**Hand-over after visit: national postal operator, sorting centres**

They are re-equipping the gantries that pick letter trays off one belt and set them down turned round on the next. Each gantry head needs a compact air-driven swivel unit that turns a gripper through half a turn and feeds it air. It is a four-year framework tender for 600 units a year. Price ceiling is €1,500 each, and price is half the score.

**Duty**
- 180° swing in 0.4 s, each end adjustable by ±3°
- 6 kg of gripper and tray, centred up to 120 mm off the axis, with 0.09 kg m² about it; up to 20 cycles a minute
- At least 15 N m at the flange, to free trays that stick
- 800 N pressed onto the flange when a tray is seated
- Axis vertical, flange up or down
- Filtered air at 6 bar from their valve; their stop circuit vents it
- Indoors, paper dust, 5 to 50 °C

**Room**
- 230 × 125 × 135 mm high, without hoses; 5.5 kg
- One end sits against a beam, so drive air and end adjustment must be reached from the other

**Air and cable to the gripper**
- Four separate lines. The supply hoses must not turn with the gripper, and may pull with 50 N
- A 5 mm sensor cable passes through the middle

**Must fit their equipment**
- Mounting from either large face: two M10, 70 mm apart, with 14 mm sleeve seats
- Tool plate: four M6 on a 32 mm circle, two with 9 mm sleeve seats; 3 mm pins on 38 mm; four air holes on 20 mm
- All hose ports G1/8 (ISO 228)
- Cam ring for a groove 47 mm across and 3 mm wide; switch holder for a pocket 40 × 45 mm, forked round a tongue 18 mm wide and 16 mm long, one M3 screw

**Upkeep**
- 1.5 million cycles between seal changes, done in their own workshop
- Tender rule: bearings, seals and other bought wear parts in catalogue sizes, from more than one maker

## Design

## What the half turn costs in torque and energy

The load's inertia is 0.09 kg m². Half a turn in 0.4 s means a mean of 7.85 rad/s and a peak of about 15.7 rad/s. The energy to stop is 0.5 × 0.09 × 15.7² = 11 J.

Swinging the load takes 0.09 × 15.7 / 0.2 = 7 N m. The 15 N m for stuck trays sizes the drive, and the stop at each end sizes the teeth and the stops.

## Two racks, side by side

| Choice | Option | Result |
|---|---|---|
| Drive | Vane | Flat, but its rectangular vane needs a special moulded seal, against the tender rule |
| | One piston, a damper in each end | Piston 2 × 73 + 5 = 151 mm, body 151 + 47 + 2 × 23 = 244 mm: over 230 |
| | **Two rack pistons on one pinion** | One damper each, both facing the same end |
| Bore | 32 mm | 2 × 482 N × 15 mm = 14.5 N m before friction: too little |
| | **40 mm** | 2 × 754 N × 15 mm = 22.6 N m |
| Dampers | Through the cap | 51 mm of damper outside a 196 mm body: 247 mm |
| | **Inside the pistons** | No added length |
| Air to flange | Ring under the flange | Seals of about 55 mm drag about four times as much as 28 mm ones, leaving about 16 N m |
| | **Through the shaft, from below** | About 1 N m of drag |
| Housing | Solid block | Air galleries 174 mm long at 4.2 mm: 41 diameters to drill |
| | **Extruded section** | Galleries come with the bar; bores need only finishing |

The pinion has module 1.5 and 20 teeth, so the pitch radius is 15 mm and the stroke π × 15 = 47.1 mm. I expect about 20 N m at the pinion and 19 N m at the flange.

## Stopping without hammering

An M20 × 1.5 hydraulic damper with 15 mm stroke sits in each piston. Its rod meets an adjustable stop screw in the thick cap, then its fixed stop lands on the same screw.

- Energy: 2 × 754 N × 0.015 m = 23 J from the air, plus 11 J: 34 J of a rated 59 J.
- Heat: 34 J × 1,200 an hour = 41 kJ/h of 88 kJ/h.
- Driving force: 1,508 N of 1,960 N.
- Mean force on the stop: 34 J / 15 mm = about 2,250 N.
- Unthrottled, 19 N m over the 2.14 rad before the damper gives 41 J, with the air's 23 J 64 J: too much. So two in-line one-way throttles, G1/8 at both ends, go in the box. They sit in the hoses close to ports A and B, where they take none of the unit's 230 mm, hold back the air that leaves, and are opened only until the half turn takes 0.4 s. On the first swing after venting there is no such air to hold back, so a soft-start valve goes in the box too, for the supply ahead of the operator's valve. It must let air back out freely when the stop circuit vents.

The braking piston's mesh carries the other piston's 754 N and the load's 11 J / 15 mm = 740 N, together about 1,500 N. Over 15 mm of face, with a form factor near 2.9, that is 1,500 / (15 × 1.5) × 2.9 = about 195 MPa at the root, without notch or peak force; the teeth's fatigue life is still to be worked out. Pinion and pistons are therefore 42CrMo4 with hardened teeth.

The two tooth forces balance sideways while driving, but not while braking. Then the stop's 2,250 N returns through the pinion's bearings, split almost evenly.

Each stop screw moves 1 mm either way between its bore's floor and a circlip. At 0.262 mm a degree that is 3.8°.

## Bearings around the flange's holes

The upper bearing is a 61808, 40 × 52 × 7. A 35 mm bore would put the journal's surface at radius 17.5 mm, inside the M6 threads, which reach 19 mm. The lower bearing is a 61805, 25 × 37 × 7. Their middles are 48.8 mm apart, so the overhung tray's 7.1 N m adds about 145 N to each.

They sit against shoulders between them. A spacer ring, ground at assembly to the measured gap plus 0.02 mm, preloads both. About 2 mm of wall remains between each seat and the cylinders; that sets the body's height.

## Four lines through a turning shaft

A fixed distributor surrounds the shaft below the body, with five rotary seals and four ring grooves. Ducts rise from there to the flange. In one piece each would be up to 107 mm deep at 3 mm. I part the shaft at the housing's underside and drill the pinion from both ends.

A cup centres the lower half, a dowel fixes its angle, and a hollow core screw joins them. Its 6.1 mm bore passes the sensor cable, and would leave a 6 mm socket only its corners to grip by. The socket is therefore 8 mm wide and 5 mm deep, in a head 8 mm tall. Two flats in a pocket of the housing keep the distributor from turning.

## Air to diagonal chambers

Port A fills the front left and back right chambers; B fills the other two. Both ports are in the thick cap, beside the stop screws. The galleries run the housing's length, and channels in the thin cap finish the crossing, so there are no outside pipes. Six set screws plug the drillings, and a screw plug closes a spare port of B.

## Pieces, materials and processes

A steel housing would weigh 1.52 × 7.85 / 2.7 = 4.4 kg and bring the unit to about 7.6 kg, so the body parts are aluminium. At 600 a year and this price, bar, plate and one extrusion die carry little tooling cost.

| Piece | Material | Process | What that asks of the shape |
|---|---|---|---|
| Housing | 6061-T6 | extruded, sawn, bored, milled, hard anodised, cylinders polished | bores and galleries parallel |
| Thick cap, thin cap | 6061-T6 | milled from plate, hard anodised | straight drillings, open channels |
| Distributor | 6061-T6 | turned, milled, hard anodised | round with two flats |
| Pinion | 42CrMo4 | turned, hobbed, drilled, hardened, ground | a neck for the hob to run out |
| Pistons | 42CrMo4 | turned, milled, teeth cut, hardened, ground | rack in one flat |
| Feed shaft | 42CrMo4 | turned, drilled, ground, chromed, polished | seal tracks on one diameter |
| Stop screws, core screw | 42CrMo4 | turned, broached, striking faces hardened | sockets at open ends |
| Spacer ring | C45 | turned, ground to suit | plain ring |
| Guide bushes | phosphor bronze | turned | plain rings |
| Gaskets | hard fibre jointing (card) | laser-cut | one pattern for both ends |
| Name plate | PET foil | die-cut | flat |

Bought: dampers, bearings, O-rings, rotary seals, PTFE guide rings, circlips, shim, dowel, screws, nuts, washers, plugs and a sealing ring; for the box, two throttles and a soft-start valve.

## Assembly and seal changes

1. Plug the housing's cross drilling; press in the lower bearing by its outer ring.
2. Slide in the greased pistons with dampers, guide rings and seals, one at each end of its stroke.
3. Press the upper bearing on the pinion by its inner ring, and lower it between the racks.
4. Measure, grind and fit the spacer ring.
5. Build the distributor onto the feed shaft, and draw the shaft up with the core screw.
6. Plug the thick cap's drillings and fit the stops into it, then bolt on both caps over their gaskets at 5 N m.
7. Leak-test, retighten the cap screws, set the end angles, and pack the throttles and the soft-start valve with the unit.

For a change of rotary seals, on the bench with the gripper off, the core screw releases shaft and distributor from below; the cylinders stay closed. For piston seals the caps and the pinion come off too; a trial change must show that the operator's workshop can manage it.

## Check against the brief

- **180°, ±3°:** met; 3.8° of trim each way.
- **0.4 s with 6 kg at 120 mm, 20 a minute:** energy, heat and thrust are within the damper's ratings once throttled; its maker must confirm the effective mass, 2 × 34 J / (0.236 m/s)² = about 1,200 kg; time to be tested.
- **15 N m:** 22.6 N m before friction, about 19 N m expected; to be tested.
- **800 N press:** goes through the upper bearing, with the preload, which grows as the aluminium housing warms, about half of the 1,508 N at the stop and any tilt from an off-centre press; to be checked against its maker's limits.
- **Flange up or down:** the bearings hold the pinion both ways; the core screw's tightening torque must be set before release.
- **Size:** met; 208 of 230 mm over the stop screws at their outer setting, 111 of 125 mm wide, 120 of 135 mm high.
- **Mass:** about 4.7 kg estimated; to be weighed.
- **Access from one end:** met; ports A and B and both stops are in the thick cap.
- **Four lines, still hoses, 5 mm cable:** met; the cable passes without its plug.
- **50 N hose pull:** under 1 MPa on the bushes, about 2 MPa if all four hoses pull so hard; wear to be tested.
- **Tool plate, ports, cam ring:** met; four M6 on 32 mm, two with 9 mm seats, 3 mm pin holes on 38 mm, four air holes on 20 mm, all hose ports G1/8, groove 47 × 3 mm.
- **Mounting, switch holder:** met (M10 70 mm apart, 14 mm seats; pocket 40 × 45 mm) with the unit mounted by its underside, on a plate with an opening for the distributor. Missed for both together on the top face: the holder's pocket overlaps one M10 seat, and from further out the holder would still reach for the cam ring just where their plate needs metal round that screw. Before release the operator must agree to underside mounting wherever the holder is fitted, or to switches carried by the plate itself.
- **5 to 50 °C and dust:** to be tested, dampers included.
- **1.5 million cycles:** two million expected; to be tested.
- **Catalogue wear parts:** met for bearings and O-rings; missed so far for the damper, the rotary seals and the guide rings, for which a second maker is still to be found. The damper must also be sealed for an air chamber.
- **Price:** not costed, nor are the valves in the box; both must be held against the €1,500 before tendering. The extruded housing, the shared gasket pattern and the absence of castings serve it.

Weak spots that remain:
- There is no brake, so only friction holds a vented unit's flange. A swing cut short runs on with up to 11 J, and air bleeding out through the throttles still pushes it, so the gantry's guard must stay locked until both are spent, a time to be measured before release; the operator has yet to agree to that lock.
- Each stop screw sits 2 mm above its damper's axis, which bends it: with the mean force of 2,250 N, about 144 MPa at its 7.8 mm neck, whose endurance has yet to be calculated.
- With the flange down the core screw alone holds up the gripper, so it goes in with thread locker, at every seal change too.
- The dampers rely on the operator fitting the throttles and the soft-start valve; without them a swing can bring 64 J to a damper rated for 59 J. The operator's undertaking to fit both is still to be sought.
- The 2 mm walls at the bearing seats leave no room for a larger bore in this body.

design.py (build123d, millimetres) builds the pieces and their assembly, and ends with product, the parts list, where each made piece names the folder of its shop programs. Its other words: bodies: what moves as one, the first standing still; joins: how the copies of a body hold; joints: a tree, each at 0 in the pose drawn; flexible: thin and springy; stops: copies that meet at the end of a range; couples: gears, screws, belts and cables; followers: pushed along until they touch; order: each copy with the way it comes from, and how far; show: about six seconds of the product at work; stands: false if it is held, hung or bolted down; mounted: what a wall, door or bench holds; yearly: how many are made in a year; spec: the ratings, loads, sizes and flows of such a product; drives: what moves each axis; tools: tool points with their payload. Part 1 of 2:

FILE: design.py
"""Flat pneumatic swivel unit, size 40: two rack pistons turn a flanged pinion through 180 degrees; four air lines pass through it."""

import math

from build123d import *


# Threads: major diameter, pitch, tap drill
M3, M5, M6, M10 = (3, 0.5, 2.5), (5, 0.8, 4.2), (6, 1, 5), (10, 1.5, 8.5)
M10_FINE, M20_FINE = (10, 1, 9), (20, 1.5, 18.5)
G1_8 = (9.728, 0.907, 8.8)  # ISO 228 pipe thread
DRILL_ANGLE, REAM_STOCK, REAM_ROOM, MOUTH = 118, 0.2, 0.8, 0.2  # MOUTH: chamfer beyond a thread's major diameter
EDGE, LEAD_IN = 0.3, 0.5  # broken edges, and chamfers where a part goes in

# Housing, from the middle of its underside
LENGTH, WIDTH, HEIGHT = 174, 111, 57
TOP_CHAMFER, LOW_CHAMFER = 4.5, 9
UNDERSIDE = 50.5  # above the distributor's free end
BORE_D, BORE_Y, BORE_Z = 40, 30, 31.5  # level with the middle of the gear
CYLINDER_D = BORE_D + 0.04  # as bored: the anodising closes it to 40.01, within H8
BORE_LEAD, BORE_LEAD_ANGLE = 1, 30  # for the seals of pistons and stops
UNDERCUT_D, UNDERCUT_X, UNDERCUT_ANGLE = 41.2, 14.5, 14  # ramped: a piston seal passes the gear's window without touching its rim
COLLAR_D, COLLAR_H = 60, 3
MOUNT_X, MOUNT_SEAT_D = 35, 14  # M10, with seats for centring sleeves
MOUNT_SEAT_DEPTH, MOUNT_THREAD_DEPTH = 7, 23  # from both faces
SENSOR_X, SENSOR_W, SENSOR_DEPTH, SENSOR_R = (-72, -32), 45, 1.5, 4  # pocket for the user's switch holder
TONGUE_X, TONGUE_W = -56, 18
SENSOR_SCREW_X = -45.5
SENSOR_THREAD, SENSOR_DRILLED = 6, 7.5
SOCKET_X, SOCKET_Y, SOCKET_R = 44.15, 61, 11  # takes the distributor by its flats
SOCKET_DEPTH = 3
PLATE_L, PLATE_W, PLATE_T, PLATE_Z, PLATE_GAP = 43.5, 11, 0.5, 31.5, 0.25
UPPER_BEARING, UPPER_BEARING_Z = (40, 52, 7), 53.8  # 61808
LOWER_BEARING, LOWER_BEARING_Z = (25, 37, 7), 5  # 61805
# Each bearing is pressed by one ring and slides on the other, so that no force of fitting passes through its balls
UPPER_JOURNAL_D, UPPER_SEAT_D = UPPER_BEARING[0] + 0.012, UPPER_BEARING[1] + 0.01  # m5 and H6
LOWER_JOURNAL_D, LOWER_SEAT_D = LOWER_BEARING[0] - 0.005, LOWER_BEARING[1] - 0.012  # h5 and M6
RING_WALL, RING_GAP = 1.9, 0.2  # of a bearing's inner ring, and between its rings
UPPER_RELIEF_D, UPPER_RELIEF_DEPTH = 48, 0.3  # clears the inner ring
GEAR_ROOM_D, GEAR_ROOM_Z, THROAT_D = 34, 21, 32

# Air ways, as (y, z); their plugs are M5 set screws
AIR_D, OVERRUN = M5[2], 1  # a drilling runs this far past the axis of the one that it meets
GALLERY_A, GALLERY_B = (-35, 5.5), (35, 6)  # the housing's whole length; extruded, as no drill reaches so far
CROSS_X, CROSS_Z, CROSS_SEAT_Y = 47, 4.5, -47.5  # takes A to the middle of the housing
CROSS_END_Y = 1
SLANT_D, SLANT_MOUTH = 4, (0, 23)  # takes A up to the thin cap
PLUG_SEAT_D, PLUG_SUNK = 6, 0.2
PLUG_L, PLUG_THREAD = 5, 6.6

# Caps, from the middle of the lower edge of their joint face
THICK_T, THIN_T, CAP_H = 15, 6.5, 56.5
JOINT, GASKET_T = 0.45, 0.5  # the fibre gasket under the screws' 5 N m, and free
SPIGOT_D, SPIGOT_L = 39.8, 6
SCREW_HOLE_D, SCREW_SEAT_D, RELIEF_W, RELIEF_R = 5.5, 9.4, 11, 5
THICK_SEAT, THIN_SEAT = 9, 2.5  # metal under the screws' heads
SINK_D = 13  # countersink of the thick cap's lowest screw, which nicks its edge
FULL_HEAD, LOW_HEAD = (5, 4), (3.5, 3)  # height and key of ISO 4762 M5 and DIN 7984 M5
THICK_SCREW_L, THIN_SCREW_L, SCREW_THREAD, SCREW_DRILLED = 20, 12, 12, 14.5
TOP_SCREWS = [(-50, 52), (50, 52)]
MIDDLE_SCREWS = [(-7.5, 51), (7.5, 5.5)]
THIN_LOW_SCREWS = [(-50, 12), (50, 12)]
THICK_LOW_SCREWS = [(-50, 13.5), (50, 13.5)]  # clear of the cross drillings
THICK_SCREWS = TOP_SCREWS + MIDDLE_SCREWS + THICK_LOW_SCREWS
THIN_SCREWS = TOP_SCREWS + MIDDLE_SCREWS + THIN_LOW_SCREWS
AIR_X, AIR_Z, NOTCH_Y = -5.2, 6.5, 50  # the thick cap's plugged drillings
RISER_A, RISER_B, RISER_SPARE = -17.5, 16, 41.5
FEED_Z, DRIVE_PORT_Z = 22.5, 15  # into the left chambers, and ports A and B
SPARE_PORT = (38, 10)  # second port of B
DRIVE_PORT_THREAD, DRIVE_PORT_DRILLED = 8.5, 10  # G1/8 to ISO 16030
CHANNEL_W, CHANNEL_DEPTH, CHANNEL_R = 4, 2.5, 26  # in the thin cap
CHANNEL_A = [SLANT_MOUTH, (18, 23)]  # into the back bore
CHANNEL_B = [(10.5, 14.3), (-16, 14.3), (-21, 19.3)]  # after an arc from its gallery, into the front bore
BLANK_D, BLANK_HEAD, BLANK_L, BLANK_KEY, BLANK_RING = 14, 3, 8, 5, (10, 13.5, 2)  # DIN 908 G1/8 and its sealing ring

# Gearing
MODULE, TEETH, PRESSURE_ANGLE, BACKLASH, RACK_GAPS = 1.5, 20, 20, 0.07, 15
SWING, SWING_TIME, BAR, PINION_TORQUE = 180, 0.4, 6, 20
PITCH_R = MODULE * TEETH / 2
TOOTH_PITCH = math.pi * MODULE
FEED = math.radians(PITCH_R)  # piston travel a degree
STROKE = FEED * SWING

# Piston, along z from its middle, teeth toward +y, damper at +z
PISTON_L, PISTON_D, PISTON_CHAMFER = 112, 39.6, 1
RACK_Y, RACK_L, RACK_FILLET = BORE_Y - PITCH_R, 76, 1  # pitch line, and the flat
GUIDE_AT, GUIDE_W, GUIDE_T, GUIDE_ROOT_D, GUIDE_PLAY, GUIDE_SLIT = 44, 4, 1.5, 36.95, 0.1, 1.5
SEAL_AT, SEAL_GROOVE_W, SEAL_ROOT_D, PISTON_SEAL = 50.5, 4, 34.6, (34, 3)  # squeezed a tenth, as pneumatic pistons are
HOLLOW_D, HOLLOW_DEPTH = 22, 20
KEY_ROOM_D, KEY_ROOM_DEPTH = 25, 7  # for a socket on the damper's hexagon, whose face is the fixed stop and lies flush
DAMPER_THREAD_DEPTH, DAMPER_DRILLED = 26, 75
DAMPER_AF, DAMPER_COLLAR, DAMPER_THREAD_L, DAMPER_TUBE_D, DAMPER_L = 17, (24, 1.5), 16, 18, 66
DAMPER_ROD_D, DAMPER_STROKE, DAMPER_RESERVE, DAMPER_PLUNGER = 6, 15, 0.5, (12, 5)
DAMPER_JOULES, DAMPER_THRUST = 59, 1960  # a stroke, and the driving force that it allows, N

# Stop screw, along z from its striking face; its head carries the seal, and runs between its bore's floor and a circlip
STOP_Z, STOP_L = 33.5, 33.5  # its height on the cap, a little above the bore's axis, and its length
STOP_TRAVEL = 1  # each way: 3.8 degrees at the flange, for a rated trim of 3
STOP_NOSE_D, STOP_HEAD_D, STOP_HEAD_T, STOP_PLAY = 15, 24, 4.8, 0.1
STOP_SEAL, STOP_SEAL_BACK, STOP_GROOVE_W = (21.5, 1.5), 2.6, 2  # behind the head's shoulder
STOP_RELIEF_D, STOP_RELIEF_W, STOP_KEY, STOP_KEY_DEPTH, STOP_PILOT = 7.8, 2.5, 5, 4, (5.1, 5.5)
KEEPER_BORE_D, KEEPER_GROOVE_D, KEEPER_EDGE, KEEPER_LUG, KEEPER_BACK, KEEPER_GAP = 25, 26.2, 1.8, 4.5, 2.7, 5.2  # DIN 472 for a bore of 25
WASHER, NUT_AF, NUT_T = (10.5, 20, 2), 16, 5

# Pinion, from its lower end, which is level with the housing's underside
JOURNAL_END, NECK_D = LOWER_BEARING_Z + LOWER_BEARING[2] + 0.3, 26  # the lower ring stays free to slide
GEAR_W, TOOTH_END = 15, 0.5  # face width, and the chamfer at each end of the teeth
GEAR_Z, RUN_OUT = (BORE_Z - GEAR_W / 2, BORE_Z + GEAR_W / 2), 2.2  # the neck above and the seat's cone let the hob run out
SHOULDER_D = 43.5  # bears on the inner ring only
LIP_D, LIP_Z = 52.5, 61.2
CAM_GROOVE_D, CAM_GROOVE_Z = 47, (62.6, 65.6)
FLANGE_D, PILOT_D, PILOT_Z, FLANGE_Z = 53.5, 53, 67.6, 69
BOLT_R, BOLT_SEAT_D = 16, 9  # four M6, two with seats for centring sleeves
BOLT_SEAT_DEPTH, BOLT_THREAD, BOLT_DRILLED = 2, 10, 12
PIN_R, PIN_D, PIN_ANGLES = 19, 3, (28, 48, 208, 228)
PIN_DEPTH = 5
OUTLET_R, OUTLET_SEAT_D, OUTLET_SEAT_DEPTH, OUTLET_SEAL = 10, 6.4, 0.8, (4.5, 1)
DUCT_D, DUCT_R, KNEE_R, KNEE_Z = 3, 8.8, 7.1, 35  # drilled from both ends toward a knee, which leaves a rim of 4 under the teeth
DUCT_ANGLES = (315, 225, 45, 135)  # of lines 1 to 4
CORE_THREAD = 14
DOWEL_D, DOWEL_L, DOWEL_DEPTH, DOWEL_ROOM = 4, 8, 5, 4  # one pin, too thick for a duct: the feed shaft fits one way only
DOWEL_PLAY, DOWEL_GRIP = 0.02, 0.01  # in the pinion, and in the feed shaft
SPACER = (25.1, 28.5, 1)  # ground to the measured gap plus 0.02, which preloads both bearings

# Feed shaft and core screw, from z = 0; parted from the pinion, as no drill reaches through both
FEED_D, CHROME, FEED_END_D, FEED_END_L = 28, 0.015, 26, 3.8  # FEED_D: over the chrome
CUP_D, CUP_DEPTH = LOWER_BEARING[0] + 0.01, LOWER_BEARING_Z - SPACER[2]  # centres it on the pinion's journal, and bears on the spacer
FEED_LEAD = (0.55, 2)  # radial and axial: the seals come on from this end, and never cross the circlip's groove
WAIST_D, WAIST_W, WAIST_RAMP = 27, 3.4, 1.4  # sinks each radial hole below the seals that pass it
CLIP_T, CLIP_GROOVE_D, CLIP_GROOVE_W = 1.2, 24.9, 1.3  # DIN 471 for a shaft of 26
CLIP_LUG, CLIP_LUG_W, CLIP_BACK, CLIP_GAP, CLIP_HOLE = 4.5, 4, 3.1, 4.2, 2
MOUTH_D, MOUTH_DEPTH, MOUTH_GROOVE = 18, 3, (19.5, 1.3)  # the hollow end, with a groove at its foot
HEAD_ROOM_D, HEAD_ROOM_Z, CORE_HOLE_D = 16, 9.5, 10.2
FEED_DUCT_D, JOINT_SEAL, JOINT_SEAT_D, JOINT_SEAT_DEPTH = 3.5, (3.5, 1), 5.5, 0.8
CORE_HEAD_D, CORE_HEAD_T, CORE_L, CORE_THREAD_L, CORE_LEAD = 15, 8, 52, 14, 0.7
CORE_BORE_D, CORE_KEY, CORE_KEY_DEPTH = 6.1, 8, 5  # the socket is wider than the cable's bore, which would cut its flats away

# Distributor, from its free end
SLEEVE_D, SLEEVE_FLATS, RECESS_D, RECESS_DEPTH = 58, 44, 42.5, 4
SLEEVE_L, SLEEVE_BORE_D = UNDERSIDE + SOCKET_DEPTH - 0.2, FEED_D + 0.35  # its lands stay clear of the shaft
BUSH_D, BUSH_W, BUSH_PLAY, BUSH_GRIP = 33, 2.5, 0.06, 0.03  # two bronze bushes carry it, and take the pull of the hoses
BUSH_Z = (FEED_END_L, UNDERSIDE - 1)  # the lower one stands proud of the recess, and runs on the shim
PORT_FIRST_Z, PORT_PITCH, PORT_SPREAD = 13, 9.5, 21
PORT_FACE_D, PORT_FACE_R = 15, 27.8
PORTS = [(PORT_FIRST_Z + k * PORT_PITCH, PORT_SPREAD * (-1) ** k) for k in range(4)]  # height, and angle from the front
PORT_THREAD, PORT_DRILLED = 7.5, 9  # G1/8 to ISO 16030
PORT_WAY_D, PORT_WAY_DEPTH, RING_WAY_D, RING_WAY_W = 4, 13.5, 31, 3.15
GLAND_Z = [PORT_FIRST_Z + (k - 0.5) * PORT_PITCH for k in range(5)]
GLAND_D, GLAND_W, GLIDE_T, GLIDE_W, ENERGISER = 32.9, 2.2, 1.1, 1.9, (30, 1.78)  # the light gland for a shaft of 28
SHIM = (26, 37, 1)
TRANSIT_D, TRANSIT_RIM, TRANSIT_L, TRANSIT_BORE, TRANSIT_GRIP = 13, 1, 6.5, (7.6, 6.8), 0.09

UP, DOWN = (Align.CENTER, Align.CENTER, Align.MIN), (Align.CENTER, Align.CENTER, Align.MAX)
BORES = [(-BORE_Y, BORE_Z), (BORE_Y, BORE_Z)]
RISERS = [(RISER_A, FEED_Z), (RISER_B, FEED_Z), (RISER_SPARE, SPARE_PORT[1])]  # and the height that each reaches
STOP_AXES = [(-BORE_Y, STOP_Z), (BORE_Y, STOP_Z)]
UNDERCUT_RAMP = (UNDERCUT_D - CYLINDER_D) / 2 / math.tan(math.radians(UNDERCUT_ANGLE))
FEED_CLIP_Z = FEED_END_L - SHIM[2] - CLIP_T
FEED_TOP = UNDERSIDE + CUP_DEPTH
# From the spigot's face: the circlip's back, the end of its wider bore, and the floor
KEEPER_DEPTH = KEEPER_EDGE + CLIP_T
KEEPER_BORE_DEPTH, STOP_BORE_DEPTH = KEEPER_EDGE + CLIP_GROOVE_W + LEAD_IN, KEEPER_DEPTH + STOP_HEAD_T + 2 * STOP_TRAVEL
STOP_LEAD = (KEEPER_BORE_D - STOP_HEAD_D) / 2 / math.tan(math.radians(BORE_LEAD_ANGLE))
# From the striking face: the head's shoulder, its seal and its back
STOP_NOSE_L = (LENGTH - STROKE - PISTON_L) / 2 + JOINT - SPIGOT_L + KEEPER_DEPTH + STOP_TRAVEL
STOP_SEAL_AT, STOP_BACK = STOP_NOSE_L + STOP_SEAL_BACK, STOP_NOSE_L + STOP_HEAD_T
SLANT_FROM, SLANT_TO = Vector(LENGTH / 2, *SLANT_MOUTH), Vector(CROSS_X, SLANT_MOUTH[0], CROSS_Z)


def polar(r, angle):
    return r * math.cos(math.radians(angle)), r * math.sin(math.radians(angle))


def drill_point(d):
    return d / 2 / math.tan(math.radians(DRILL_ANGLE / 2))


def facing(at, out):
    """A place on a face that looks along out; holes go the other way."""
    return Plane(origin=at, z_dir=out).location


def bored(d, depth, lead=0):
    Cylinder(d / 2, depth, align=DOWN, mode=Mode.SUBTRACT)
    if lead:
        Cone(d / 2, d / 2 + lead, lead, align=DOWN, mode=Mode.SUBTRACT)


def drilled(d, depth, lead=0):
    bored(d, depth, lead)
    with Locations((0, 0, -depth)):
        Cone(0, d / 2, drill_point(d), align=DOWN, mode=Mode.SUBTRACT)


def tapped(thread, depth, drilled_to=0):
    bored(thread[0], depth, MOUTH)
    if drilled_to:
        drilled(thread[2], drilled_to)


def seal_lead(d, depth=BORE_LEAD):
    Cone(d / 2, d / 2 + depth * math.tan(math.radians(BORE_LEAD_ANGLE)), depth, align=DOWN, mode=Mode.SUBTRACT)


def reamed(d, depth):
    bored(d, depth, EDGE)
    drilled(round(d - REAM_STOCK, 1), depth + REAM_ROOM)


def turned(points):
    """Revolves (r, z) points about z."""
    with BuildSketch(Plane.XZ, mode=Mode.PRIVATE) as half:
        Polygon(*points, align=None)
    revolve(half.sketch, axis=Axis.Z)


def groove(inner_d, outer_d, z, width):
    with Locations((0, 0, z)):
        add(make_ring(inner_d, outer_d, width), mode=Mode.SUBTRACT)


def body_outline(height):
    """The chamfered section of housing and caps, as (y, z)."""
    y, knee = WIDTH / 2, HEIGHT - TOP_CHAMFER
    half = [(y - LOW_CHAMFER, 0), (y, LOW_CHAMFER), (y, knee), (y - (height - knee), height)]
    return half + [(-y, z) for y, z in reversed(half)]


def relief_outline(y, z):
    """The open relief round a cap screw, as (y, z): it runs out through the nearest edges."""
    out, up = math.copysign(RELIEF_W, y), math.copysign(RELIEF_W, z - HEIGHT / 2)
    far_y = y + out if abs(y) > BORE_Y else y + out / 2
    far_z = z + up if z > HEIGHT / 2 else -RELIEF_W / 2
    return [(y - out / 2, far_z), (y - out / 2, z - up / 2), (far_y, z - up / 2), (far_y, far_z)]


def relief_sketch(screws):
    with BuildSketch(mode=Mode.PRIVATE) as reliefs:
        for y, z in screws:
            corners = relief_outline(y, z)
            rounds = corners[1:2] if abs(y) > BORE_Y else corners[1:3]
            with BuildSketch(mode=Mode.PRIVATE) as one:
                Polygon(*corners, align=None)
                fillet([v for v in one.vertices() if any(math.dist(c, (v.X, v.Y)) < EDGE for c in rounds)], RELIEF_R)
            add(one.sketch)
    return reliefs.sketch


def make_housing():
    with BuildPart() as housing:
        with BuildSketch(Plane.YZ):
            Polygon(*body_outline(HEIGHT), align=None)
            with Locations(BORES):
                Circle(CYLINDER_D / 2, mode=Mode.SUBTRACT)
            with Locations(GALLERY_A, GALLERY_B):
                Circle(AIR_D / 2, mode=Mode.SUBTRACT)
        extrude(amount=LENGTH / 2, both=True)
        turned([(0, HEIGHT), (COLLAR_D / 2, HEIGHT), (COLLAR_D / 2, HEIGHT + COLLAR_H - EDGE), (COLLAR_D / 2 - EDGE, HEIGHT + COLLAR_H), (0, HEIGHT + COLLAR_H)])
        for side, screws in ((-1, THICK_SCREWS), (1, THIN_SCREWS)):
            with Locations([facing((side * LENGTH / 2, *at), (side, 0, 0)) for at in BORES]):
                seal_lead(CYLINDER_D)
            with Locations([facing((side * UNDERCUT_X, *at), (side, 0, 0)) for at in BORES]):
                bored(UNDERCUT_D, UNDERCUT_X)
                Cone(UNDERCUT_D / 2, CYLINDER_D / 2, UNDERCUT_RAMP, align=UP, mode=Mode.SUBTRACT)
            with Locations([facing((side * LENGTH / 2, *at), (side, 0, 0)) for at in screws]):
                tapped(M5, SCREW_THREAD, SCREW_DRILLED)

        # Top: sensor pocket, upper bearing seat and gear room
        with BuildSketch(Plane.XY.offset(HEIGHT)) as pocket:
            with Locations((SENSOR_X[0], 0)):
                Rectangle(SENSOR_X[1] - SENSOR_X[0], SENSOR_W, align=(Align.MIN, Align.CENTER))
                Rectangle(TONGUE_X - SENSOR_X[0], TONGUE_W, align=(Align.MIN, Align.CENTER), mode=Mode.SUBTRACT)
            fillet([v for v in pocket.vertices() if abs(v.X - TONGUE_X) > EDGE], SENSOR_R)
        extrude(amount=-SENSOR_DEPTH, mode=Mode.SUBTRACT)
        with Locations((SENSOR_SCREW_X, 0, HEIGHT - SENSOR_DEPTH)):
            tapped(M3, SENSOR_THREAD, SENSOR_DRILLED)
        top = HEIGHT + COLLAR_H
        with Locations((0, 0, top)):
            bored(UPPER_SEAT_D, top - UPPER_BEARING_Z, LEAD_IN)
            bored(UPPER_RELIEF_D, top - UPPER_BEARING_Z + UPPER_RELIEF_DEPTH)
            bored(GEAR_ROOM_D, top - GEAR_ROOM_Z)
            bored(THROAT_D, top)

        # Underside: the distributor's socket and the lower bearing seat
        with BuildSketch():
            RectangleRounded(SOCKET_X, SOCKET_Y, SOCKET_R)
        extrude(amount=SOCKET_DEPTH, mode=Mode.SUBTRACT)
        with Locations(facing((0, 0, SOCKET_DEPTH), (0, 0, -1))):
            bored(LOWER_SEAT_D, LOWER_BEARING_Z + LOWER_BEARING[2] - SOCKET_DEPTH, LEAD_IN)

        # Mounting holes
        for x in (-MOUNT_X, MOUNT_X):
            with Locations((x, 0, top)):
                bored(MOUNT_SEAT_D, COLLAR_H)
                bored(M10[2], top)
            with Locations((x, 0, HEIGHT), facing((x, 0, 0), (0, 0, -1))):
                bored(MOUNT_SEAT_D, MOUNT_SEAT_DEPTH)
                with Locations((0, 0, -MOUNT_SEAT_DEPTH)):
                    tapped(M10, MOUNT_THREAD_DEPTH - MOUNT_SEAT_DEPTH)

        # Front: name plate recess and the crossing of line A
        with BuildSketch(Plane.XZ.offset(WIDTH / 2)):
            with Locations((0, PLATE_Z)):
                SlotOverall(PLATE_L + 2 * PLATE_GAP, PLATE_W + 2 * PLATE_GAP)
        extrude(amount=-PLATE_T, mode=Mode.SUBTRACT)
        with Locations(facing((CROSS_X, -WIDTH / 2, CROSS_Z), (0, -1, 0))):
            bored(PLUG_SEAT_D, WIDTH / 2 + CROSS_SEAT_Y)
        with Locations(facing((CROSS_X, CROSS_SEAT_Y, CROSS_Z), (0, -1, 0))):
            tapped(M5, PLUG_THREAD, CROSS_END_Y - CROSS_SEAT_Y)
        way = SLANT_FROM - SLANT_TO
        with Locations(facing(SLANT_FROM + way.normalized() * SLANT_D, way)):
            drilled(SLANT_D, way.length + SLANT_D)
    return housing.part


def cap_blank(thickness, way):
    """A cap's plate, which grows along way, with two spigots for the bores on its other side."""
    with BuildPart(mode=Mode.PRIVATE) as blank:
        with BuildSketch(Plane.YZ):
            Polygon(*body_outline(CAP_H), align=None)
        extrude(amount=thickness, dir=(way, 0, 0))
        with Locations([facing((0, *at), (-way, 0, 0)) for at in BORES]):
            Cylinder(SPIGOT_D / 2, SPIGOT_L, align=UP)
        chamfer(blank.faces().sort_by(Axis.X)[::way][0].edges() + blank.faces().sort_by(Axis.X)[::way][1].edges(), EDGE)
    return blank.part


def make_thick_cap():
    outer = lambda at: facing((-THICK_T, *at), (-1, 0, 0))
    inner = lambda at, x=0: facing((x, *at), (1, 0, 0))
    with BuildPart() as cap:
        add(cap_blank(THICK_T, -1))
        extrude(Plane.YZ.offset(-THICK_SEAT) * relief_sketch(TOP_SCREWS), amount=THICK_T, dir=(-1, 0, 0), mode=Mode.SUBTRACT)
        with Locations([outer(at) for at in THICK_SCREWS]):
            bored(SCREW_HOLE_D, THICK_T)
        with Locations([outer(at) for at in MIDDLE_SCREWS + THICK_LOW_SCREWS]):
            bored(SCREW_SEAT_D, THICK_T - THICK_SEAT)
        with Locations(outer(MIDDLE_SCREWS[1])):
            Cone(SCREW_SEAT_D / 2, SINK_D / 2, (SINK_D - SCREW_SEAT_D) / 2, align=DOWN, mode=Mode.SUBTRACT)

        # Stop screws: thread outside; inside the circlip's groove, in a bore that the seal passes freely, and the seal's bore
        with Locations([outer(at) for at in STOP_AXES]):
            tapped(M10, THICK_T)
        with Locations([inner(at, SPIGOT_L) for at in STOP_AXES]):
            bored(STOP_HEAD_D, STOP_BORE_DEPTH)
            bored(KEEPER_BORE_D, KEEPER_BORE_DEPTH, EDGE)
            with Locations((0, 0, -KEEPER_EDGE)):
                bored(KEEPER_GROOVE_D, CLIP_GROOVE_W)
            with Locations((0, 0, -KEEPER_BORE_DEPTH)):
                seal_lead(STOP_HEAD_D, STOP_LEAD)

        # Ports, risers and cross drillings of lines A and B
        with Locations([outer(at) for at in ((RISER_A, DRIVE_PORT_Z), (RISER_B, DRIVE_PORT_Z), SPARE_PORT)]):
            tapped(G1_8, DRIVE_PORT_THREAD, DRIVE_PORT_DRILLED)
        for y, z in RISERS:
            with Locations(facing((AIR_X, y, 0), (0, 0, -1))):
                tapped(M5, PLUG_THREAD, z + OVERRUN)
        with Locations([inner(at, SPIGOT_L) for at in ((RISER_A, FEED_Z), (RISER_B, FEED_Z), GALLERY_A, GALLERY_B)]):
            drilled(AIR_D, SPIGOT_L - AIR_X)
        for side, riser in ((-1, RISER_A), (1, RISER_B)):
            with BuildSketch(Plane.XZ.offset(-side * NOTCH_Y)):
                with Locations((AIR_X, 0)):
                    SlotCenterToCenter(2 * AIR_Z, PLUG_SEAT_D, rotation=90)
            extrude(amount=LOW_CHAMFER, dir=(0, side, 0), mode=Mode.SUBTRACT)
            with Locations(facing((AIR_X, side * NOTCH_Y, AIR_Z), (0, side, 0))):
                tapped(M5, PLUG_THREAD, NOTCH_Y - abs(riser) + OVERRUN)
    return cap.part


def make_thin_cap():
    under_bore = RadiusArc(GALLERY_B, CHANNEL_B[0], CHANNEL_R)
    with BuildPart() as cap:
        add(cap_blank(THIN_T, 1))
        extrude(Plane.YZ.offset(THIN_SEAT) * relief_sketch(THIN_SCREWS), amount=THIN_T, dir=(1, 0, 0), mode=Mode.SUBTRACT)
        with Locations([facing((THIN_T, *at), (1, 0, 0)) for at in THIN_SCREWS]):
            bored(SCREW_HOLE_D, THIN_T)
        with BuildSketch(Plane.YZ.offset(CHANNEL_DEPTH)):
            SlotArc(under_bore, CHANNEL_W)
            for a, b in (CHANNEL_A, *zip(CHANNEL_B, CHANNEL_B[1:])):
                SlotCenterPoint((Vector(a) + Vector(b)) / 2, b, CHANNEL_W)
        extrude(amount=CHANNEL_DEPTH + SPIGOT_L, dir=(-1, 0, 0), mode=Mode.SUBTRACT)
    return cap.part


def make_gasket():
    """One gasket for both ends, flat in x and y."""
    with BuildPart() as gasket:
        with BuildSketch():
            Polygon(*body_outline(CAP_H), align=None)
            with Locations(BORES):
                Circle(BORE_D / 2, mode=Mode.SUBTRACT)
            with Locations(TOP_SCREWS + MIDDLE_SCREWS):
                Circle(SCREW_HOLE_D / 2, mode=Mode.SUBTRACT)
            for a, b in zip(THIN_LOW_SCREWS, THICK_LOW_SCREWS):
                SlotCenterPoint((Vector(a) + Vector(b)) / 2, b, SCREW_HOLE_D, mode=Mode.SUBTRACT)
            with Locations(GALLERY_A, GALLERY_B, SLANT_MOUTH):
                Circle(AIR_D / 2, mode=Mode.SUBTRACT)
        extrude(amount=GASKET_T)
    return gasket.part


def tooth_gap():
    """One gap of the involute pinion, beside the tooth on +x."""
    alpha = math.radians(PRESSURE_ANGLE)
    base, root, tip = PITCH_R * math.cos(alpha), PITCH_R - 1.25 * MODULE, PITCH_R + 1.1 * MODULE
    involute = lambda a: math.tan(a) - a
    half_tooth = lambda r: math.degrees((TOOTH_PITCH / 2 - BACKLASH) / 2 / PITCH_R + involute(alpha) - involute(math.acos(base / r)))
    radii = [base + (tip - base) * (k / 6) ** 1.5 for k in range(7)]
    with BuildSketch(mode=Mode.PRIVATE) as gap:
        with BuildLine():
            near = Spline([polar(r, half_tooth(r)) for r in radii])
            far = Spline([polar(r, 360 / TEETH - half_tooth(r)) for r in radii])
            Line(near @ 1, far @ 1)
            Polyline(near @ 0, polar(root, half_tooth(base)), polar(root, 360 / TEETH - half_tooth(base)), far @ 0)
        make_face()
    return gap.sketch


def pinion_outline(stock=0):
    """The pinion's outside from its lower end to the flange face, as (r, z); stock is left on the bearing seats."""
    journal, neck, tip = LOWER_JOURNAL_D / 2 + stock, NECK_D / 2, PITCH_R + MODULE
    seat, seat_top = UPPER_JOURNAL_D / 2 + stock, UPPER_BEARING_Z + UPPER_BEARING[2]
    lip, rim, pilot = LIP_D / 2, FLANGE_D / 2, PILOT_D / 2
    return [
        (journal - EDGE - stock, 0), (journal, EDGE + stock), (journal, JOURNAL_END), (neck, JOURNAL_END),
        (neck, GEAR_Z[0]), (tip - TOOTH_END, GEAR_Z[0]), (tip, GEAR_Z[0] + TOOTH_END), (tip, GEAR_Z[1] - TOOTH_END), (tip - TOOTH_END, GEAR_Z[1]), (neck, GEAR_Z[1]),
        (neck, UPPER_BEARING_Z), (seat - RUN_OUT - stock, UPPER_BEARING_Z), (seat, UPPER_BEARING_Z + RUN_OUT + stock), (seat, seat_top),
        (SHOULDER_D / 2, seat_top), (SHOULDER_D / 2 + LEAD_IN, LIP_Z), (lip - EDGE, LIP_Z), (lip, LIP_Z + EDGE),
        (lip, CAM_GROOVE_Z[0]), (CAM_GROOVE_D / 2, CAM_GROOVE_Z[0]), (CAM_GROOVE_D / 2, CAM_GROOVE_Z[1]), (rim, CAM_GROOVE_Z[1]),
        (rim, PILOT_Z - EDGE), (pilot, PILOT_Z), (pilot, FLANGE_Z - LEAD_IN), (pilot - LEAD_IN, FLANGE_Z),
    ]


def pinion_ducts():
    """Each half of a duct: its mouth, the way that it is drilled, and its depth."""
    halves = []
    for r, z in ((DUCT_R, 0), (OUTLET_R, FLANGE_Z - OUTLET_SEAT_DEPTH)):
        for angle in DUCT_ANGLES:
            mouth = Vector(*polar(r, angle), z)
            way = Vector(*polar(KNEE_R, angle), KNEE_Z) - mouth
            halves.append((mouth, way.normalized(), round(way.length + OVERRUN / 2, 1)))
    return halves


def make_pinion():
    with BuildPart() as pinion:
        turned([(0, 0), *pinion_outline(), (0, FLANGE_Z)])
        gap = Plane.XY.offset(GEAR_Z[0]) * tooth_gap()
        extrude([Rot(Z=k * 360 / TEETH) * gap.face() for k in range(TEETH)], amount=GEAR_Z[1] - GEAR_Z[0], dir=(0, 0, 1), mode=Mode.SUBTRACT)

        # Flange face
        with Locations((0, 0, FLANGE_Z)):
            bored(M10_FINE[2], FLANGE_Z, EDGE)
            with PolarLocations(BOLT_R, 4):
                tapped(M6, BOLT_THREAD, BOLT_DRILLED)
            with PolarLocations(BOLT_R, 2):
                bored(BOLT_SEAT_D, BOLT_SEAT_DEPTH)
            with Locations([polar(PIN_R, a) for a in PIN_ANGLES]):
                drilled(PIN_D, PIN_DEPTH)
            with Locations([polar(OUTLET_R, a) for a in DUCT_ANGLES]):
                bored(OUTLET_SEAT_D, OUTLET_SEAT_DEPTH)

        # Lower end
        with Locations(facing((0, 0, 0), (0, 0, -1))):
            tapped(M10_FINE, CORE_THREAD)
        with Locations(facing((DUCT_R, 0, 0), (0, 0, -1))):
            reamed(DOWEL_D + DOWEL_PLAY, DOWEL_ROOM)
        for mouth, way, depth in pinion_ducts():
            with Locations(facing(mouth - way * LEAD_IN, -way)):
                drilled(DUCT_D, depth + LEAD_IN)
    return pinion.part


def make_piston():
    r, end, slope = PISTON_D / 2, PISTON_L / 2, math.tan(math.radians(PRESSURE_ANGLE))
    with BuildPart() as piston:
        Cylinder(r, PISTON_L)
        chamfer(piston.edges().filter_by(GeomType.CIRCLE), PISTON_CHAMFER)
        for side in (-1, 1):
            groove(SEAL_ROOT_D, BORE_D, side * SEAL_AT - SEAL_GROOVE_W / 2, SEAL_GROOVE_W)
            groove(GUIDE_ROOT_D, BORE_D, side * GUIDE_AT - (GUIDE_W + GUIDE_PLAY) / 2, GUIDE_W + GUIDE_PLAY)

        # The flat at the rack's tips, and the tooth gaps
        with BuildSketch(Plane.YZ):
            with Locations((RACK_Y + MODULE, 0)):
                RectangleRounded(r, RACK_L, RACK_FILLET, align=(Align.MIN, Align.CENTER))
        extrude(amount=r, both=True, mode=Mode.SUBTRACT)
        half = TOOTH_PITCH / 4 + BACKLASH / 2
        root, tip = -1.25 * MODULE, 1.25 * MODULE
        with BuildSketch(Plane.YZ):
            with Locations([(RACK_Y, (k - RACK_GAPS // 2) * TOOTH_PITCH) for k in range(RACK_GAPS)]):
                Polygon((root, -half - root * slope), (tip, -half - tip * slope), (tip, half + tip * slope), (root, half + root * slope), align=None)
        extrude(amount=r, both=True, mode=Mode.SUBTRACT)

        with Locations((0, 0, end)):
            bored(KEY_ROOM_D, KEY_ROOM_DEPTH, EDGE)
            with Locations((0, 0, -KEY_ROOM_DEPTH)):
                bored(M20_FINE[0], DAMPER_THREAD_DEPTH - KEY_ROOM_DEPTH)
                drilled(M20_FINE[2], DAMPER_DRILLED - KEY_ROOM_DEPTH)
        with Locations(facing((0, 0, -end), (0, 0, -1))):
            drilled(HOLLOW_D, HOLLOW_DEPTH, EDGE)
    return piston.part


def stop_outline():
    nose, head, relief, r = STOP_NOSE_D / 2, (STOP_HEAD_D - STOP_PLAY) / 2, STOP_RELIEF_D / 2, M10[0] / 2
    return [
        (nose - LEAD_IN, 0), (nose, LEAD_IN), (nose, STOP_NOSE_L - LEAD_IN), (nose + LEAD_IN, STOP_NOSE_L), (head, STOP_NOSE_L),
        (head, STOP_BACK - EDGE), (head - EDGE, STOP_BACK), (relief, STOP_BACK),
        (relief, STOP_BACK + STOP_RELIEF_W), (r, STOP_BACK + STOP_RELIEF_W), (r, STOP_L - 1), (r - 1, STOP_L),
    ]


def make_stop_screw():
    with BuildPart() as screw:
        turned([(0, 0), *stop_outline(), (0, STOP_L)])
        groove(STOP_SEAL[0], STOP_HEAD_D, STOP_SEAL_AT - STOP_GROOVE_W / 2, STOP_GROOVE_W)
        with Locations((0, 0, STOP_L)):
            drilled(*STOP_PILOT)
        with BuildSketch(Plane.XY.offset(STOP_L)):
            RegularPolygon(STOP_KEY / 2, 6, major_radius=False)
        extrude(amount=-STOP_KEY_DEPTH, mode=Mode.SUBTRACT)
    return screw.part


def waist_outline(z, stock=0):
    """The ramped waist round a radial hole, as (r, z), out to the seal track with stock on it."""
    track, floor, half = FEED_D / 2 - CHROME + stock, WAIST_D / 2, WAIST_W / 2
    ramp = WAIST_RAMP * (track - floor) / (track - stock - floor)
    return [(track, z - half - ramp), (floor, z - half), (floor, z + half), (track, z + half + ramp)]


def make_feed_shaft():
    r, end = FEED_D / 2 - CHROME, FEED_END_D / 2
    with BuildPart() as shaft:
        turned([
            (0, 0), (end - EDGE, 0), (end, EDGE), (end, FEED_END_L), (r - EDGE, FEED_END_L), (r, FEED_END_L + EDGE),
            *[point for z, _ in PORTS for point in waist_outline(z)],
            (r, FEED_TOP - FEED_LEAD[1]), (r - FEED_LEAD[0], FEED_TOP), (0, FEED_TOP),
        ])
        groove(CLIP_GROOVE_D, FEED_D, FEED_CLIP_Z, CLIP_GROOVE_W)
        with Locations(facing((0, 0, 0), (0, 0, -1))):
            bored(MOUTH_D, MOUTH_DEPTH, EDGE)
            bored(HEAD_ROOM_D, HEAD_ROOM_Z)
            bored(CORE_HOLE_D, UNDERSIDE)
        groove(HEAD_ROOM_D, MOUTH_GROOVE[0], MOUTH_DEPTH - MOUTH_GROOVE[1], MOUTH_GROOVE[1])
        with Locations((0, 0, FEED_TOP)):
            bored(CUP_D, CUP_DEPTH, EDGE)
        for angle, (z, _) in zip(DUCT_ANGLES, PORTS):
            with Locations((*polar(DUCT_R, angle), UNDERSIDE)):
                bored(JOINT_SEAT_D, JOINT_SEAT_DEPTH)
                drilled(FEED_DUCT_D, UNDERSIDE - z + OVERRUN)
            with Locations(facing((*polar(r, angle), z), polar(1, angle))):
                drilled(DUCT_D, r - DUCT_R)
        with Locations((DUCT_R, 0, UNDERSIDE)):
            reamed(DOWEL_D - DOWEL_GRIP, DOWEL_DEPTH)
    return shaft.part


def make_core_screw():
    """From the face under its head, shank toward +z."""
    head, r = CORE_HEAD_D / 2, M10_FINE[0] / 2
    with BuildPart() as screw:
        turned([(0, -CORE_HEAD_T), (head - LEAD_IN, -CORE_HEAD_T), (head, LEAD_IN - CORE_HEAD_T), (head, 0), (r, 0), (r, CORE_L - CORE_LEAD), (r - CORE_LEAD, CORE_L), (0, CORE_L)])
        Hole(CORE_BORE_D / 2)
        with BuildSketch(Plane.XY.offset(-CORE_HEAD_T)):
            RegularPolygon(CORE_KEY / 2, 6, major_radius=False)
        extrude(amount=CORE_KEY_DEPTH, mode=Mode.SUBTRACT)
    return screw.part


def port_place(z, angle):
    return facing((*polar(PORT_FACE_R, angle - 90), z), polar(1, angle - 90))


def make_distributor():
    with BuildPart() as sleeve:
        Cylinder(SLEEVE_D / 2, SLEEVE_L, align=UP)
        chamfer(sleeve.edges().filter_by(GeomType.CIRCLE), EDGE)
        Box(SLEEVE_FLATS, 2 * SLEEVE_D, SLEEVE_L, align=UP, mode=Mode.INTERSECT)
        with Locations((0, 0, SLEEVE_L)):
            bored(SLEEVE_BORE_D, SLEEVE_L)
            bored(BUSH_D, SLEEVE_L - BUSH_Z[1], LEAD_IN)
        Cylinder(RECESS_D / 2, RECESS_DEPTH, align=UP, mode=Mode.SUBTRACT)
        with Locations(facing((0, 0, RECESS_DEPTH), (0, 0, -1))):
            bored(BUSH_D, BUSH_Z[0] + BUSH_W - RECESS_DEPTH, EDGE)
        with Locations([(0, 0, z) for z in GLAND_Z]):
            Cylinder(GLAND_D / 2, GLAND_W, mode=Mode.SUBTRACT)
        with Locations([(0, 0, z) for z, _ in PORTS]):
            Cylinder(RING_WAY_D / 2, RING_WAY_W, mode=Mode.SUBTRACT)
        with Locations([port_place(*port) for port in PORTS]):
            Cylinder(PORT_FACE_D / 2, SLEEVE_D / 2 - PORT_FACE_R, align=UP, mode=Mode.SUBTRACT)
            tapped(G1_8, PORT_THREAD, PORT_DRILLED)
            drilled(PORT_WAY_D, PORT_WAY_DEPTH)
    return sleeve.part


def make_ring(inner_d, outer_d, thickness):
    with BuildPart(mode=Mode.PRIVATE) as ring:
        with BuildSketch():
            Circle(outer_d / 2)
            Circle(inner_d / 2, mode=Mode.SUBTRACT)
        extrude(amount=thickness)
    return ring.part


def make_spacer_ring():
    return make_ring(*SPACER)


def make_guide_bush():
    with BuildPart() as bush:
        add(make_ring(FEED_D + BUSH_PLAY, BUSH_D + BUSH_GRIP, BUSH_W))
        chamfer(bush.edges().filter_by(GeomType.CIRCLE), EDGE)
    return bush.part


def make_name_plate():
    with BuildPart() as plate:
        with BuildSketch():
            SlotOverall(PLATE_L, PLATE_W)
        extrude(amount=PLATE_T)
    return plate.part


# Bought pieces


def make_bearing_ring(size, outer):
    bore, outside, width = size
    split = bore + 2 * RING_WALL
    with BuildPart() as ring:
        add(make_ring(split + 2 * RING_GAP, outside, width) if outer else make_ring(bore, split, width))
        chamfer(ring.edges().filter_by(GeomType.CIRCLE).group_by(SortBy.RADIUS)[-outer], EDGE)
    return ring.part


def make_o_ring(bore, cord):
    with BuildPart() as ring:
        Torus((bore + cord) / 2, cord / 2)
    return ring.part


def make_rotary_seal():
    """A rubber ring with its thin PTFE running face, about its middle plane."""
    with BuildPart() as seal:
        with BuildSketch(Plane.XZ):
            with Locations((sum(ENERGISER) / 2, 0)):
                Circle(ENERGISER[1] / 2)
            with Locations((FEED_D / 2 - CHROME, 0)):
                Rectangle(GLIDE_T, GLIDE_W, align=(Align.MIN, Align.CENTER))
        revolve(axis=Axis.Z)
    return seal.part


def make_guide_ring():
    with BuildPart() as ring:
        add(make_ring(GUIDE_ROOT_D, GUIDE_ROOT_D + 2 * GUIDE_T, GUIDE_W))
        Box(GUIDE_SLIT, BORE_D, GUIDE_W, align=(Align.CENTER, Align.MIN, Align.MIN), mode=Mode.SUBTRACT)
    return ring.part


def make_circlip():
    inner, across = CLIP_GROOVE_D / 2, (CLIP_GAP + CLIP_LUG_W) / 2
    with BuildPart() as ring:
        with BuildSketch():
            with Locations((0, 0.2 * CLIP_BACK)):
                Circle(inner + 0.8 * CLIP_BACK)
            with Locations((-across, -0.6 * inner), (across, -0.6 * inner)):
                Rectangle(CLIP_LUG_W, inner + CLIP_LUG, align=(Align.CENTER, Align.MAX))
            Circle(inner + CLIP_LUG, mode=Mode.INTERSECT)
            Circle(inner, mode=Mode.SUBTRACT)
            Rectangle(CLIP_GAP, inner + 2 * CLIP_LUG, align=(Align.CENTER, Align.MAX), mode=Mode.SUBTRACT)
            down = math.sqrt((inner + CLIP_LUG - CLIP_HOLE) ** 2 - across**2)
            with Locations((-across, -down), (across, -down)):
                Circle(CLIP_HOLE / 2, mode=Mode.SUBTRACT)
        extrude(amount=CLIP_T)
    return ring.part


def make_stop_circlip():
    outer = KEEPER_GROOVE_D / 2
    reach, across = outer - KEEPER_LUG + CLIP_HOLE, KEEPER_GAP / 2 + CLIP_HOLE
    turn = math.asin(across / reach)
    with BuildPart() as ring:
        with BuildSketch():
            Circle(outer + KEEPER_BACK)
            with Locations((0, -0.2 * KEEPER_BACK)):
                Circle(outer - 0.8 * KEEPER_BACK, mode=Mode.SUBTRACT)
            with Locations(Rot(Z=math.degrees(turn)) * Pos(-KEEPER_GAP / 4, -outer)):
                Rectangle(2 * CLIP_HOLE + KEEPER_GAP / 2, 2 * KEEPER_LUG)
            mirror(about=Plane.YZ)
            Circle(outer, mode=Mode.INTERSECT)
            Rectangle(KEEPER_GAP, 2 * outer, align=(Align.CENTER, Align.MAX), mode=Mode.SUBTRACT)
            with Locations([(side * across, -reach * math.cos(turn)) for side in (-1, 1)]):
                Circle(CLIP_HOLE / 2, mode=Mode.SUBTRACT)
        extrude(amount=CLIP_T)
    return ring.part


def hex_socket(z, key, depth):
    with BuildSketch(Plane.XY.offset(z), mode=Mode.PRIVATE) as socket:
        RegularPolygon(key / 2, 6, major_radius=False)
    extrude(socket.sketch, amount=-depth, mode=Mode.SUBTRACT)


def make_cap_screw(length, head, key):
    with BuildPart() as screw:
        turned([(0, -length), (1.9, -length), (2.5, 0.6 - length), (2.5, 0), (4.25, 0), (4.25, head - 0.5), (3.85, head), (0, head)])
        hex_socket(head, key, 2.75)
    return screw.part


def make_gallery_plug():
    """ISO 4026 M5."""
    with BuildPart() as plug:
        turned([(0, -PLUG_L), (1.9, -PLUG_L), (2.5, 0.6 - PLUG_L), (2.5, 0), (0, 0)])
        hex_socket(0, 2.5, 1.56)
    return plug.part


def hexagon(across, height, z=0, bevels=1):
    """A hexagon that stands on z, bevelled at its top or at both faces."""
    with BuildPart(mode=Mode.PRIVATE) as head:
        with BuildSketch(Plane.XY.offset(z)):
            RegularPolygon(across / 2, 6, major_radius=False)
        extrude(amount=height)
        r, wide, drop = across / 2 - 0.05, 0.6 * across, 0.06 * across
        with BuildSketch(Plane.XZ):
            Polygon((0, z), (r if bevels > 1 else wide, z), (wide, z + drop), (wide, z + height - drop), (r, z + height), (0, z + height), align=None)
        revolve(axis=Axis.Z, mode=Mode.INTERSECT)
    return head.part


def make_lock_nut():
    with BuildPart() as nut:
        add(hexagon(NUT_AF, NUT_T, bevels=2))
        Hole(M10[0] / 2)
    return nut.part


def make_blanking_plug():
    with BuildPart() as plug:
        Cylinder(BLANK_D / 2, BLANK_HEAD, align=UP)
        chamfer(plug.edges().sort_by(Axis.Z)[-1], LEAD_IN)
        Cylinder(G1_8[0] / 2, BLANK_L, align=DOWN)
        hex_socket(BLANK_HEAD, BLANK_KEY, BLANK_KEY)
    return plug.part


def make_dowel():
    with BuildPart() as pin:
        Cylinder(DOWEL_D / 2, DOWEL_L, align=UP)
        chamfer(pin.edges().filter_by(GeomType.CIRCLE), DOWEL_D / 10)
    return pin.part


def make_transit_plug():
    r, mouth, floor = (G1_8[0] + TRANSIT_GRIP) / 2, TRANSIT_BORE[0] / 2, TRANSIT_BORE[1] / 2
    with BuildPart() as plug:
        turned([(0, -TRANSIT_L), (r - LEAD_IN, -TRANSIT_L), (r, -TRANSIT_L / 2), (r, 0), (TRANSIT_D / 2, 0), (TRANSIT_D / 2, TRANSIT_RIM), (mouth, TRANSIT_RIM), (floor, 0.8 - TRANSIT_L), (0, 0.8 - TRANSIT_L)])
    return plug.part


def make_damper_body():
    """From the face under its collar; the rod comes out at +z."""
    with BuildPart() as body:
        add(hexagon(DAMPER_AF, KEY_ROOM_DEPTH))
        Cylinder(DAMPER_COLLAR[0] / 2, DAMPER_COLLAR[1], align=UP)
        Cylinder(M20_FINE[0] / 2, DAMPER_THREAD_L, align=DOWN)
        Cylinder(DAMPER_TUBE_D / 2, DAMPER_L, align=DOWN)
        Cylinder(DAMPER_ROD_D / 2 + 0.03, KEY_ROOM_DEPTH, align=UP, mode=Mode.SUBTRACT)
        bored(DAMPER_PLUNGER[0] + 0.1, DAMPER_PLUNGER[1] + DAMPER_STROKE + DAMPER_RESERVE)
    return body.part


def make_damper_rod():
    """Fully out, from the same face."""
    with BuildPart() as rod:
        Cylinder(DAMPER_ROD_D / 2, KEY_ROOM_DEPTH + DAMPER_STROKE, align=UP)
        chamfer(rod.edges().sort_by(Axis.Z)[-1], EDGE)
        Cylinder(DAMPER_PLUNGER[0] / 2, DAMPER_PLUNGER[1], align=DOWN)
    return rod.part

# Where the groups stand: the front piston is on its stop
BODY = Pos(0, 0, UNDERSIDE)
THICK = BODY * Pos(-LENGTH / 2 - JOINT, 0, 0)
THIN = BODY * Pos(LENGTH / 2 + JOINT, 0, 0)
PISTONS = [BODY * Plane((side * STROKE / 2, side * BORE_Y, BORE_Z), x_dir=(0, 0, -side), z_dir=(-1, 0, 0)).location for side in (-1, 1)]
DAMPERS = [piston * Pos(0, 0, PISTON_L / 2 - KEY_ROOM_DEPTH) for piston in PISTONS]
STOPS = [BODY * facing((-(STROKE + PISTON_L) / 2, *at), (-1, 0, 0)) for at in STOP_AXES]
NUT_SEATS = [THICK * facing((-THICK_T, *at), (-1, 0, 0)) for at in STOP_AXES]
SPARE = THICK * facing((-THICK_T, *SPARE_PORT), (-1, 0, 0))
PLUG_SEATS = [
    BODY * facing((CROSS_X, CROSS_SEAT_Y, CROSS_Z), (0, -1, 0)),
    *[THICK * facing((AIR_X, side * NOTCH_Y, AIR_Z), (0, side, 0)) for side in (-1, 1)],
    *[THICK * facing((AIR_X, y, 0), (0, 0, -1)) for y, _ in RISERS],
]

if __name__ == "__main__":
    piston, gasket, stop, keeper = make_piston(), make_gasket(), make_stop_screw(), make_stop_circlip()
    damper, rod, guide, plug, transit = make_damper_body(), make_damper_rod(), make_guide_ring(), make_gallery_plug(), make_transit_plug()
    long_screw, short_screw, nut, bush = make_cap_screw(THICK_SCREW_L, *FULL_HEAD), make_cap_screw(THIN_SCREW_L, *LOW_HEAD), make_lock_nut(), make_guide_bush()
    assembly = Compound(children=[
        BODY * make_housing(),  # Housing-1
        THICK * make_thick_cap(),  # Thick cap-1
        THIN * make_thin_cap(),  # Thin cap-1
        *[BODY * Plane.YZ.offset(side * (LENGTH + JOINT) / 2 - GASKET_T / 2).location * gasket for side in (-1, 1)],  # Gasket
        BODY * Pos(0, PLATE_T - WIDTH / 2, PLATE_Z) * Rot(X=90) * make_name_plate(),  # Name plate-1
        *[THICK * facing((-THICK_SEAT, *at), (-1, 0, 0)) * long_screw for at in THICK_SCREWS],  # Long cap screw
        *[THIN * facing((THIN_SEAT, *at), (1, 0, 0)) * short_screw for at in THIN_SCREWS],  # Short cap screw
        *[seat * Pos(0, 0, -PLUG_SUNK) * plug for seat in PLUG_SEATS],  # Gallery plug
        SPARE * make_ring(*BLANK_RING),  # Plug ring-1
        SPARE * Pos(0, 0, BLANK_RING[2]) * make_blanking_plug(),  # Blanking plug-1
        *[place * stop for place in STOPS],  # Stop screw
        *[place * Pos(0, 0, STOP_SEAL_AT) * make_o_ring(*STOP_SEAL) for place in STOPS],  # Stop seal
        *[THICK * facing((SPIGOT_L - KEEPER_DEPTH, *at), (1, 0, 0)) * keeper for at in STOP_AXES],  # Stop circlip
        *[seat * make_ring(*WASHER) for seat in NUT_SEATS],  # Washer
        *[seat * Pos(0, 0, WASHER[2]) * nut for seat in NUT_SEATS],  # Lock nut
        *[place * piston for place in PISTONS],  # Piston
        *[place * Pos(0, 0, side * SEAL_AT) * make_o_ring(SEAL_ROOT_D, PISTON_SEAL[1]) for place in PISTONS for side in (1, -1)],  # Piston seal
        *[place * Pos(0, 0, side * GUIDE_AT - GUIDE_W / 2) * guide for place in PISTONS for side in (1, -1)],  # Guide ring
        *[place * damper for place in DAMPERS],  # Damper
        DAMPERS[0] * Pos(0, 0, -DAMPER_STROKE) * rod,  # Damper rod-1
        DAMPERS[1] * rod,  # Damper rod-2
        BODY * make_pinion(),  # Pinion-1
        BODY * Pos(0, 0, UPPER_BEARING_Z) * make_bearing_ring(UPPER_BEARING, True),  # Upper bearing outer ring-1
        BODY * Pos(0, 0, UPPER_BEARING_Z) * make_bearing_ring(UPPER_BEARING, False),  # Upper bearing inner ring-1
        BODY * Pos(0, 0, LOWER_BEARING_Z) * make_bearing_ring(LOWER_BEARING, True),  # Lower bearing outer ring-1
        BODY * Pos(0, 0, LOWER_BEARING_Z) * make_bearing_ring(LOWER_BEARING, False),  # Lower bearing inner ring-1
        BODY * Pos(0, 0, LOWER_BEARING_Z - SPACER[2]) * make_spacer_ring(),  # Spacer ring-1
        *[BODY * Pos(*polar(OUTLET_R, a), FLANGE_Z - OUTLET_SEAT_DEPTH + OUTLET_SEAL[1] / 2) * make_o_ring(*OUTLET_SEAL) for a in DUCT_ANGLES],  # Outlet seal
        make_feed_shaft(),  # Feed shaft-1
        *[BODY * Pos(*polar(DUCT_R, a), -JOINT_SEAT_DEPTH / 2) * make_o_ring(*JOINT_SEAL) for a in DUCT_ANGLES],  # Duct seal
        BODY * Pos(DUCT_R, 0, -DOWEL_DEPTH) * make_dowel(),  # Dowel-1
        Pos(0, 0, HEAD_ROOM_Z) * make_core_screw(),  # Core screw-1
        make_distributor(),  # Distributor-1
        *[Pos(0, 0, z) * make_rotary_seal() for z in GLAND_Z],  # Rotary seal
        *[Pos(0, 0, z) * bush for z in BUSH_Z],  # Guide bush
        Pos(0, 0, FEED_END_L - SHIM[2]) * make_ring(*SHIM),  # Shim-1
        Pos(0, 0, FEED_CLIP_Z) * make_circlip(),  # Circlip-1
        *[port_place(*port) * transit for port in PORTS],  # Transit plug
    ])


def copies(name, *numbers):
    return [f"{name}-{n}" for n in numbers]


def thread(size, male, start, end):
    return {"male": male, "d": size[0], "pitch": size[1], "from": list(start), "to": list(end)}


def made(folder, material, finish, **more):
    return {"folder": folder, "material": material, "finish": finish, **more}


def piston_group(n):
    ends = (2 * n - 1, 2 * n)
    return {"group": f"piston {n}", "steps": [
        {"put": [f"Piston-{n}"]},
        {"put": [f"Damper-{n}", f"Damper rod-{n}"], "from": [-1, 0, 0], "travel": 85},
        {"put": [f"Guide ring-{ends[0]}"], "from": [-1, 0, 0], "travel": 35},
        {"put": [f"Guide ring-{ends[1]}"], "from": [1, 0, 0], "travel": 25},
        {"put": [f"Piston seal-{ends[0]}"], "from": [-1, 0, 0], "travel": 25},
        {"put": [f"Piston seal-{ends[1]}"], "from": [1, 0, 0], "travel": 15},
    ]}


def setting(n, side):
    """An end angle is trimmed by its stop screw, with the lock nut backed off and the piston away."""
    screw = {"type": "screw", "at": list(NUT_SEATS[n - 1].position), "axis": LEFT, "pitch": M10[1]}
    locked = [f"Lock nut-{n}", f"Washer-{n}"]
    return [
        {**screw, "name": f"{side} trim", "on": "housing", "moves": f"{side} stop", "range": [-TRIM_TURN, TRIM_TURN], "after": {f"{side} lock": 360, "swivel": SWING / 2}, "holds_by": locked},
        {**screw, "name": f"{side} lock", "on": f"{side} stop", "moves": f"{side} nut", "range": [0, 6 * 360], "comes_out": True},
    ]


SIDES = [(1, "front"), (2, "back")]
ALUMINIUM, STEEL, ANODISED = "aluminium 6061-T6", "alloy steel 42CrMo4", "#7d765a hard anodised aluminium"
UPPER = {"bought": "sealed ball bearing 61808-2RS 40 x 52 x 7", "material": "bearing steel", "finish": "ground steel"}
DAMPER = f"hydraulic shock absorber M20x1.5, stroke {DAMPER_STROKE}, {DAMPER_JOULES} J, 88 kJ/h, thrust to {DAMPER_THRUST} N, hardened fixed stop, spring return, sealed for an air chamber"
NBR = {"material": "rubber NBR", "finish": "black rubber"}
AXIS_Z = UNDERSIDE + BORE_Z
TRIM_TURN = 360 * STOP_TRAVEL / M10[1]
THRUST = BAR / 10 * math.pi * BORE_D**2 / 4  # of one piston, N
LEFT, RIGHT, BELOW, ABOVE = [-1, 0, 0], [1, 0, 0], [0, 0, -1], [0, 0, 1]
PORT_X = -LENGTH / 2 - JOINT - THICK_T + 2  # just inside the drive ports
CHAMBER_X = LENGTH / 2 - SPIGOT_L  # just inside the end of a bore

product = {
    "name": "Flat pneumatic swivel unit, size 40, with four air feed-throughs",
    "yearly": 600,
    # Core screw and dampers go in with medium thread locker. The cap screws are tightened again after the leak test, when the gaskets
    # have settled; only then are the end angles set.
    # Bores, seals, guide rings and bushes get a film of lithium-soap pneumatic grease, NLGI 2; racks and gear room get 8 g of EP gear grease.
    # Both last until the unit is resealed, at two million cycles.
    "pieces": {
        "Housing": made("housing", ALUMINIUM, ANODISED),
        "Thick cap": made("thick_cap", ALUMINIUM, ANODISED, threads=[thread(M10, False, (-THICK_T, *at), (SPIGOT_L - STOP_BORE_DEPTH, *at)) for at in STOP_AXES]),
        "Thin cap": made("thin_cap", ALUMINIUM, ANODISED),
        "Distributor": made("distributor", ALUMINIUM, ANODISED),
        "Gasket": made("gasket", "card", "#2e241c card"),  # hard cellulose-fibre jointing with a nitrile binder
        "Name plate": made("name_plate", "PET", "#1f3fa0 plastic"),
        "Pinion": made("pinion", STEEL, "ground steel", threads=[thread(M10_FINE, False, (0, 0, 0), (0, 0, CORE_THREAD))]),
        "Piston": made("piston", STEEL, "ground steel"),
        "Feed shaft": made("feed_shaft", STEEL, "hard chrome steel"),
        "Core screw": made("core_screw", STEEL, "blackened steel", threads=[thread(M10_FINE, True, (0, 0, CORE_L), (0, 0, CORE_L - CORE_THREAD_L))]),
        "Stop screw": made("stop_screw", STEEL, "steel", threads=[thread(M10, True, (0, 0, STOP_L), (0, 0, STOP_BACK + STOP_RELIEF_W))]),
        "Spacer ring": made("spacer_ring", "steel C45", "steel"),
        "Guide bush": made("guide_bush", "phosphor bronze", "bronze"),
        "Long cap screw": {"bought": f"ISO4762 M5x{THICK_SCREW_L}", "finish": "blackened steel"},
